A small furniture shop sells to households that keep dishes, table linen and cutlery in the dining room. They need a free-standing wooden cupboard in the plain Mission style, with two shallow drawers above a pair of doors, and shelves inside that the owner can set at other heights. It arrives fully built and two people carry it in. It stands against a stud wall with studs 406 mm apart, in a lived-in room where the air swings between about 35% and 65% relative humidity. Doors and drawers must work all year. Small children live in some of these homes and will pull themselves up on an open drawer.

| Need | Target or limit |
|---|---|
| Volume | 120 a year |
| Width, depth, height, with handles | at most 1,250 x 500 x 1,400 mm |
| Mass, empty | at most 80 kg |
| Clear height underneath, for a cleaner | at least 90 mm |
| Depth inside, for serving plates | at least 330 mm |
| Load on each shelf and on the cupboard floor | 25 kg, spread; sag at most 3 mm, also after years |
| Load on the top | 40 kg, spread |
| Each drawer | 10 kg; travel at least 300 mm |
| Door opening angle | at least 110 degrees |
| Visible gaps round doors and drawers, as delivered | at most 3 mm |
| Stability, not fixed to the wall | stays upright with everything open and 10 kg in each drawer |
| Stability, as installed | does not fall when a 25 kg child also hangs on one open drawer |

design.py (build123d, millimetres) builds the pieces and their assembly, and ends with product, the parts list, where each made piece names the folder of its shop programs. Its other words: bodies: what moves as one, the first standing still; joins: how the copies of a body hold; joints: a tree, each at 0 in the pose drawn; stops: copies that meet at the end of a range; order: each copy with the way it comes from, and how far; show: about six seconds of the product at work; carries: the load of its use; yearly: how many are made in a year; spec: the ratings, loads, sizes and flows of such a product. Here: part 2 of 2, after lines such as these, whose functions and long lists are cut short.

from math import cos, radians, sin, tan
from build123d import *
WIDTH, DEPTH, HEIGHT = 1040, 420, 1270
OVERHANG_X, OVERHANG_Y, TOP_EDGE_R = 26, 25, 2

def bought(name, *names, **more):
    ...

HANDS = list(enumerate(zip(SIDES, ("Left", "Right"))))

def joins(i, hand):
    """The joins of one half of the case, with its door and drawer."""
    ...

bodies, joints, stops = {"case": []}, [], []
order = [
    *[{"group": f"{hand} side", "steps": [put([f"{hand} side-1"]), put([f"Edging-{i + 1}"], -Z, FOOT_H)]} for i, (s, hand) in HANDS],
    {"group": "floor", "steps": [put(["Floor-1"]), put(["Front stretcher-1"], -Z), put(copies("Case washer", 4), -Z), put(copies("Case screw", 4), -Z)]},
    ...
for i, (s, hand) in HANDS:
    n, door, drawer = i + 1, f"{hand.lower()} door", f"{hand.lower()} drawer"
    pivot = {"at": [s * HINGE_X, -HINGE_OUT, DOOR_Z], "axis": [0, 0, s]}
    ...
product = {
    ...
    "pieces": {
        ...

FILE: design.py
        **bought("low-head wood screw 3.5 x 13 for drawer slides", "Runner screw", material="steel", finish="zinc steel",
                 threads=[{"male": True, "d": 3.5, "pitch": -1.6, "from": [0, 0, 0], "to": [0, 0, -13]}]),

        **bought("TAPPING 4.2x32", "Case screw", "Stop screw", "Front screw"),
        **bought("TAPPING 2.9x19", "Back screw"),
        **bought("ISO7045 M5x35", "Strap screw"),
        **bought("ISO7040 M5", "Strap nut"),
        **bought("WOOD 3x25", "Glide screw"),
        **bought("WOOD 3x16", "Frame leaf screw", "Door leaf screw", "Catch screw", "Strike screw"),
        **bought("ISO7045 M4x20", "Door pull screw", "Drawer pull screw"),
    },
    "bodies": bodies,
    "joins": [join for i, (s, hand) in HANDS for join in joins(i, hand)] + [
        [a, b, "glue"] for a, b in (("Long rail-1", "Floor-1"), ("Long rail-1", "Front stretcher-1"), ("Long rail-2", "Sub-top-1"), ("Rear rail-1", "Sub-top-1"))],
    "joints": joints,
    "stops": stops,
    "order": order,
    "show": [
        {"move": {"left drawer bail": 60, "right door bail": 60, "left door bail": 60}, "seconds": 0.5},
        {"move": {"left drawer": 250, "right door": 110, "left door": 110}, "seconds": 2},
        {"move": {"left drawer": 0, "right drawer bail": 60, "right drawer": 250}, "seconds": 1.5},
        {"move": {"right drawer": 0, "right door": 0, "left door": 0}, "seconds": 1.5},
        {"move": {f"{hand} {part} bail": 0 for hand in ("left", "right") for part in ("door", "drawer")}, "seconds": 0.5}],
    # It stands by itself; in use both straps are also screwed to the wall, against loaded drawers that are leant on
    "carries": [{"on": ["Shelf-1"], "newtons": 250}, {"on": ["Shelf-2"], "newtons": 250}, {"on": ["Floor-1"], "newtons": 250}, {"on": ["Top-1"], "newtons": 400},
                {"on": ["Drawer bottom-1"], "newtons": 100}, {"on": ["Drawer bottom-2"], "newtons": 100}],
    "spec": {"size": [WIDTH + 2 * OVERHANG_X, DEPTH + OVERHANG_Y, HEIGHT], "grams": 70500},
}
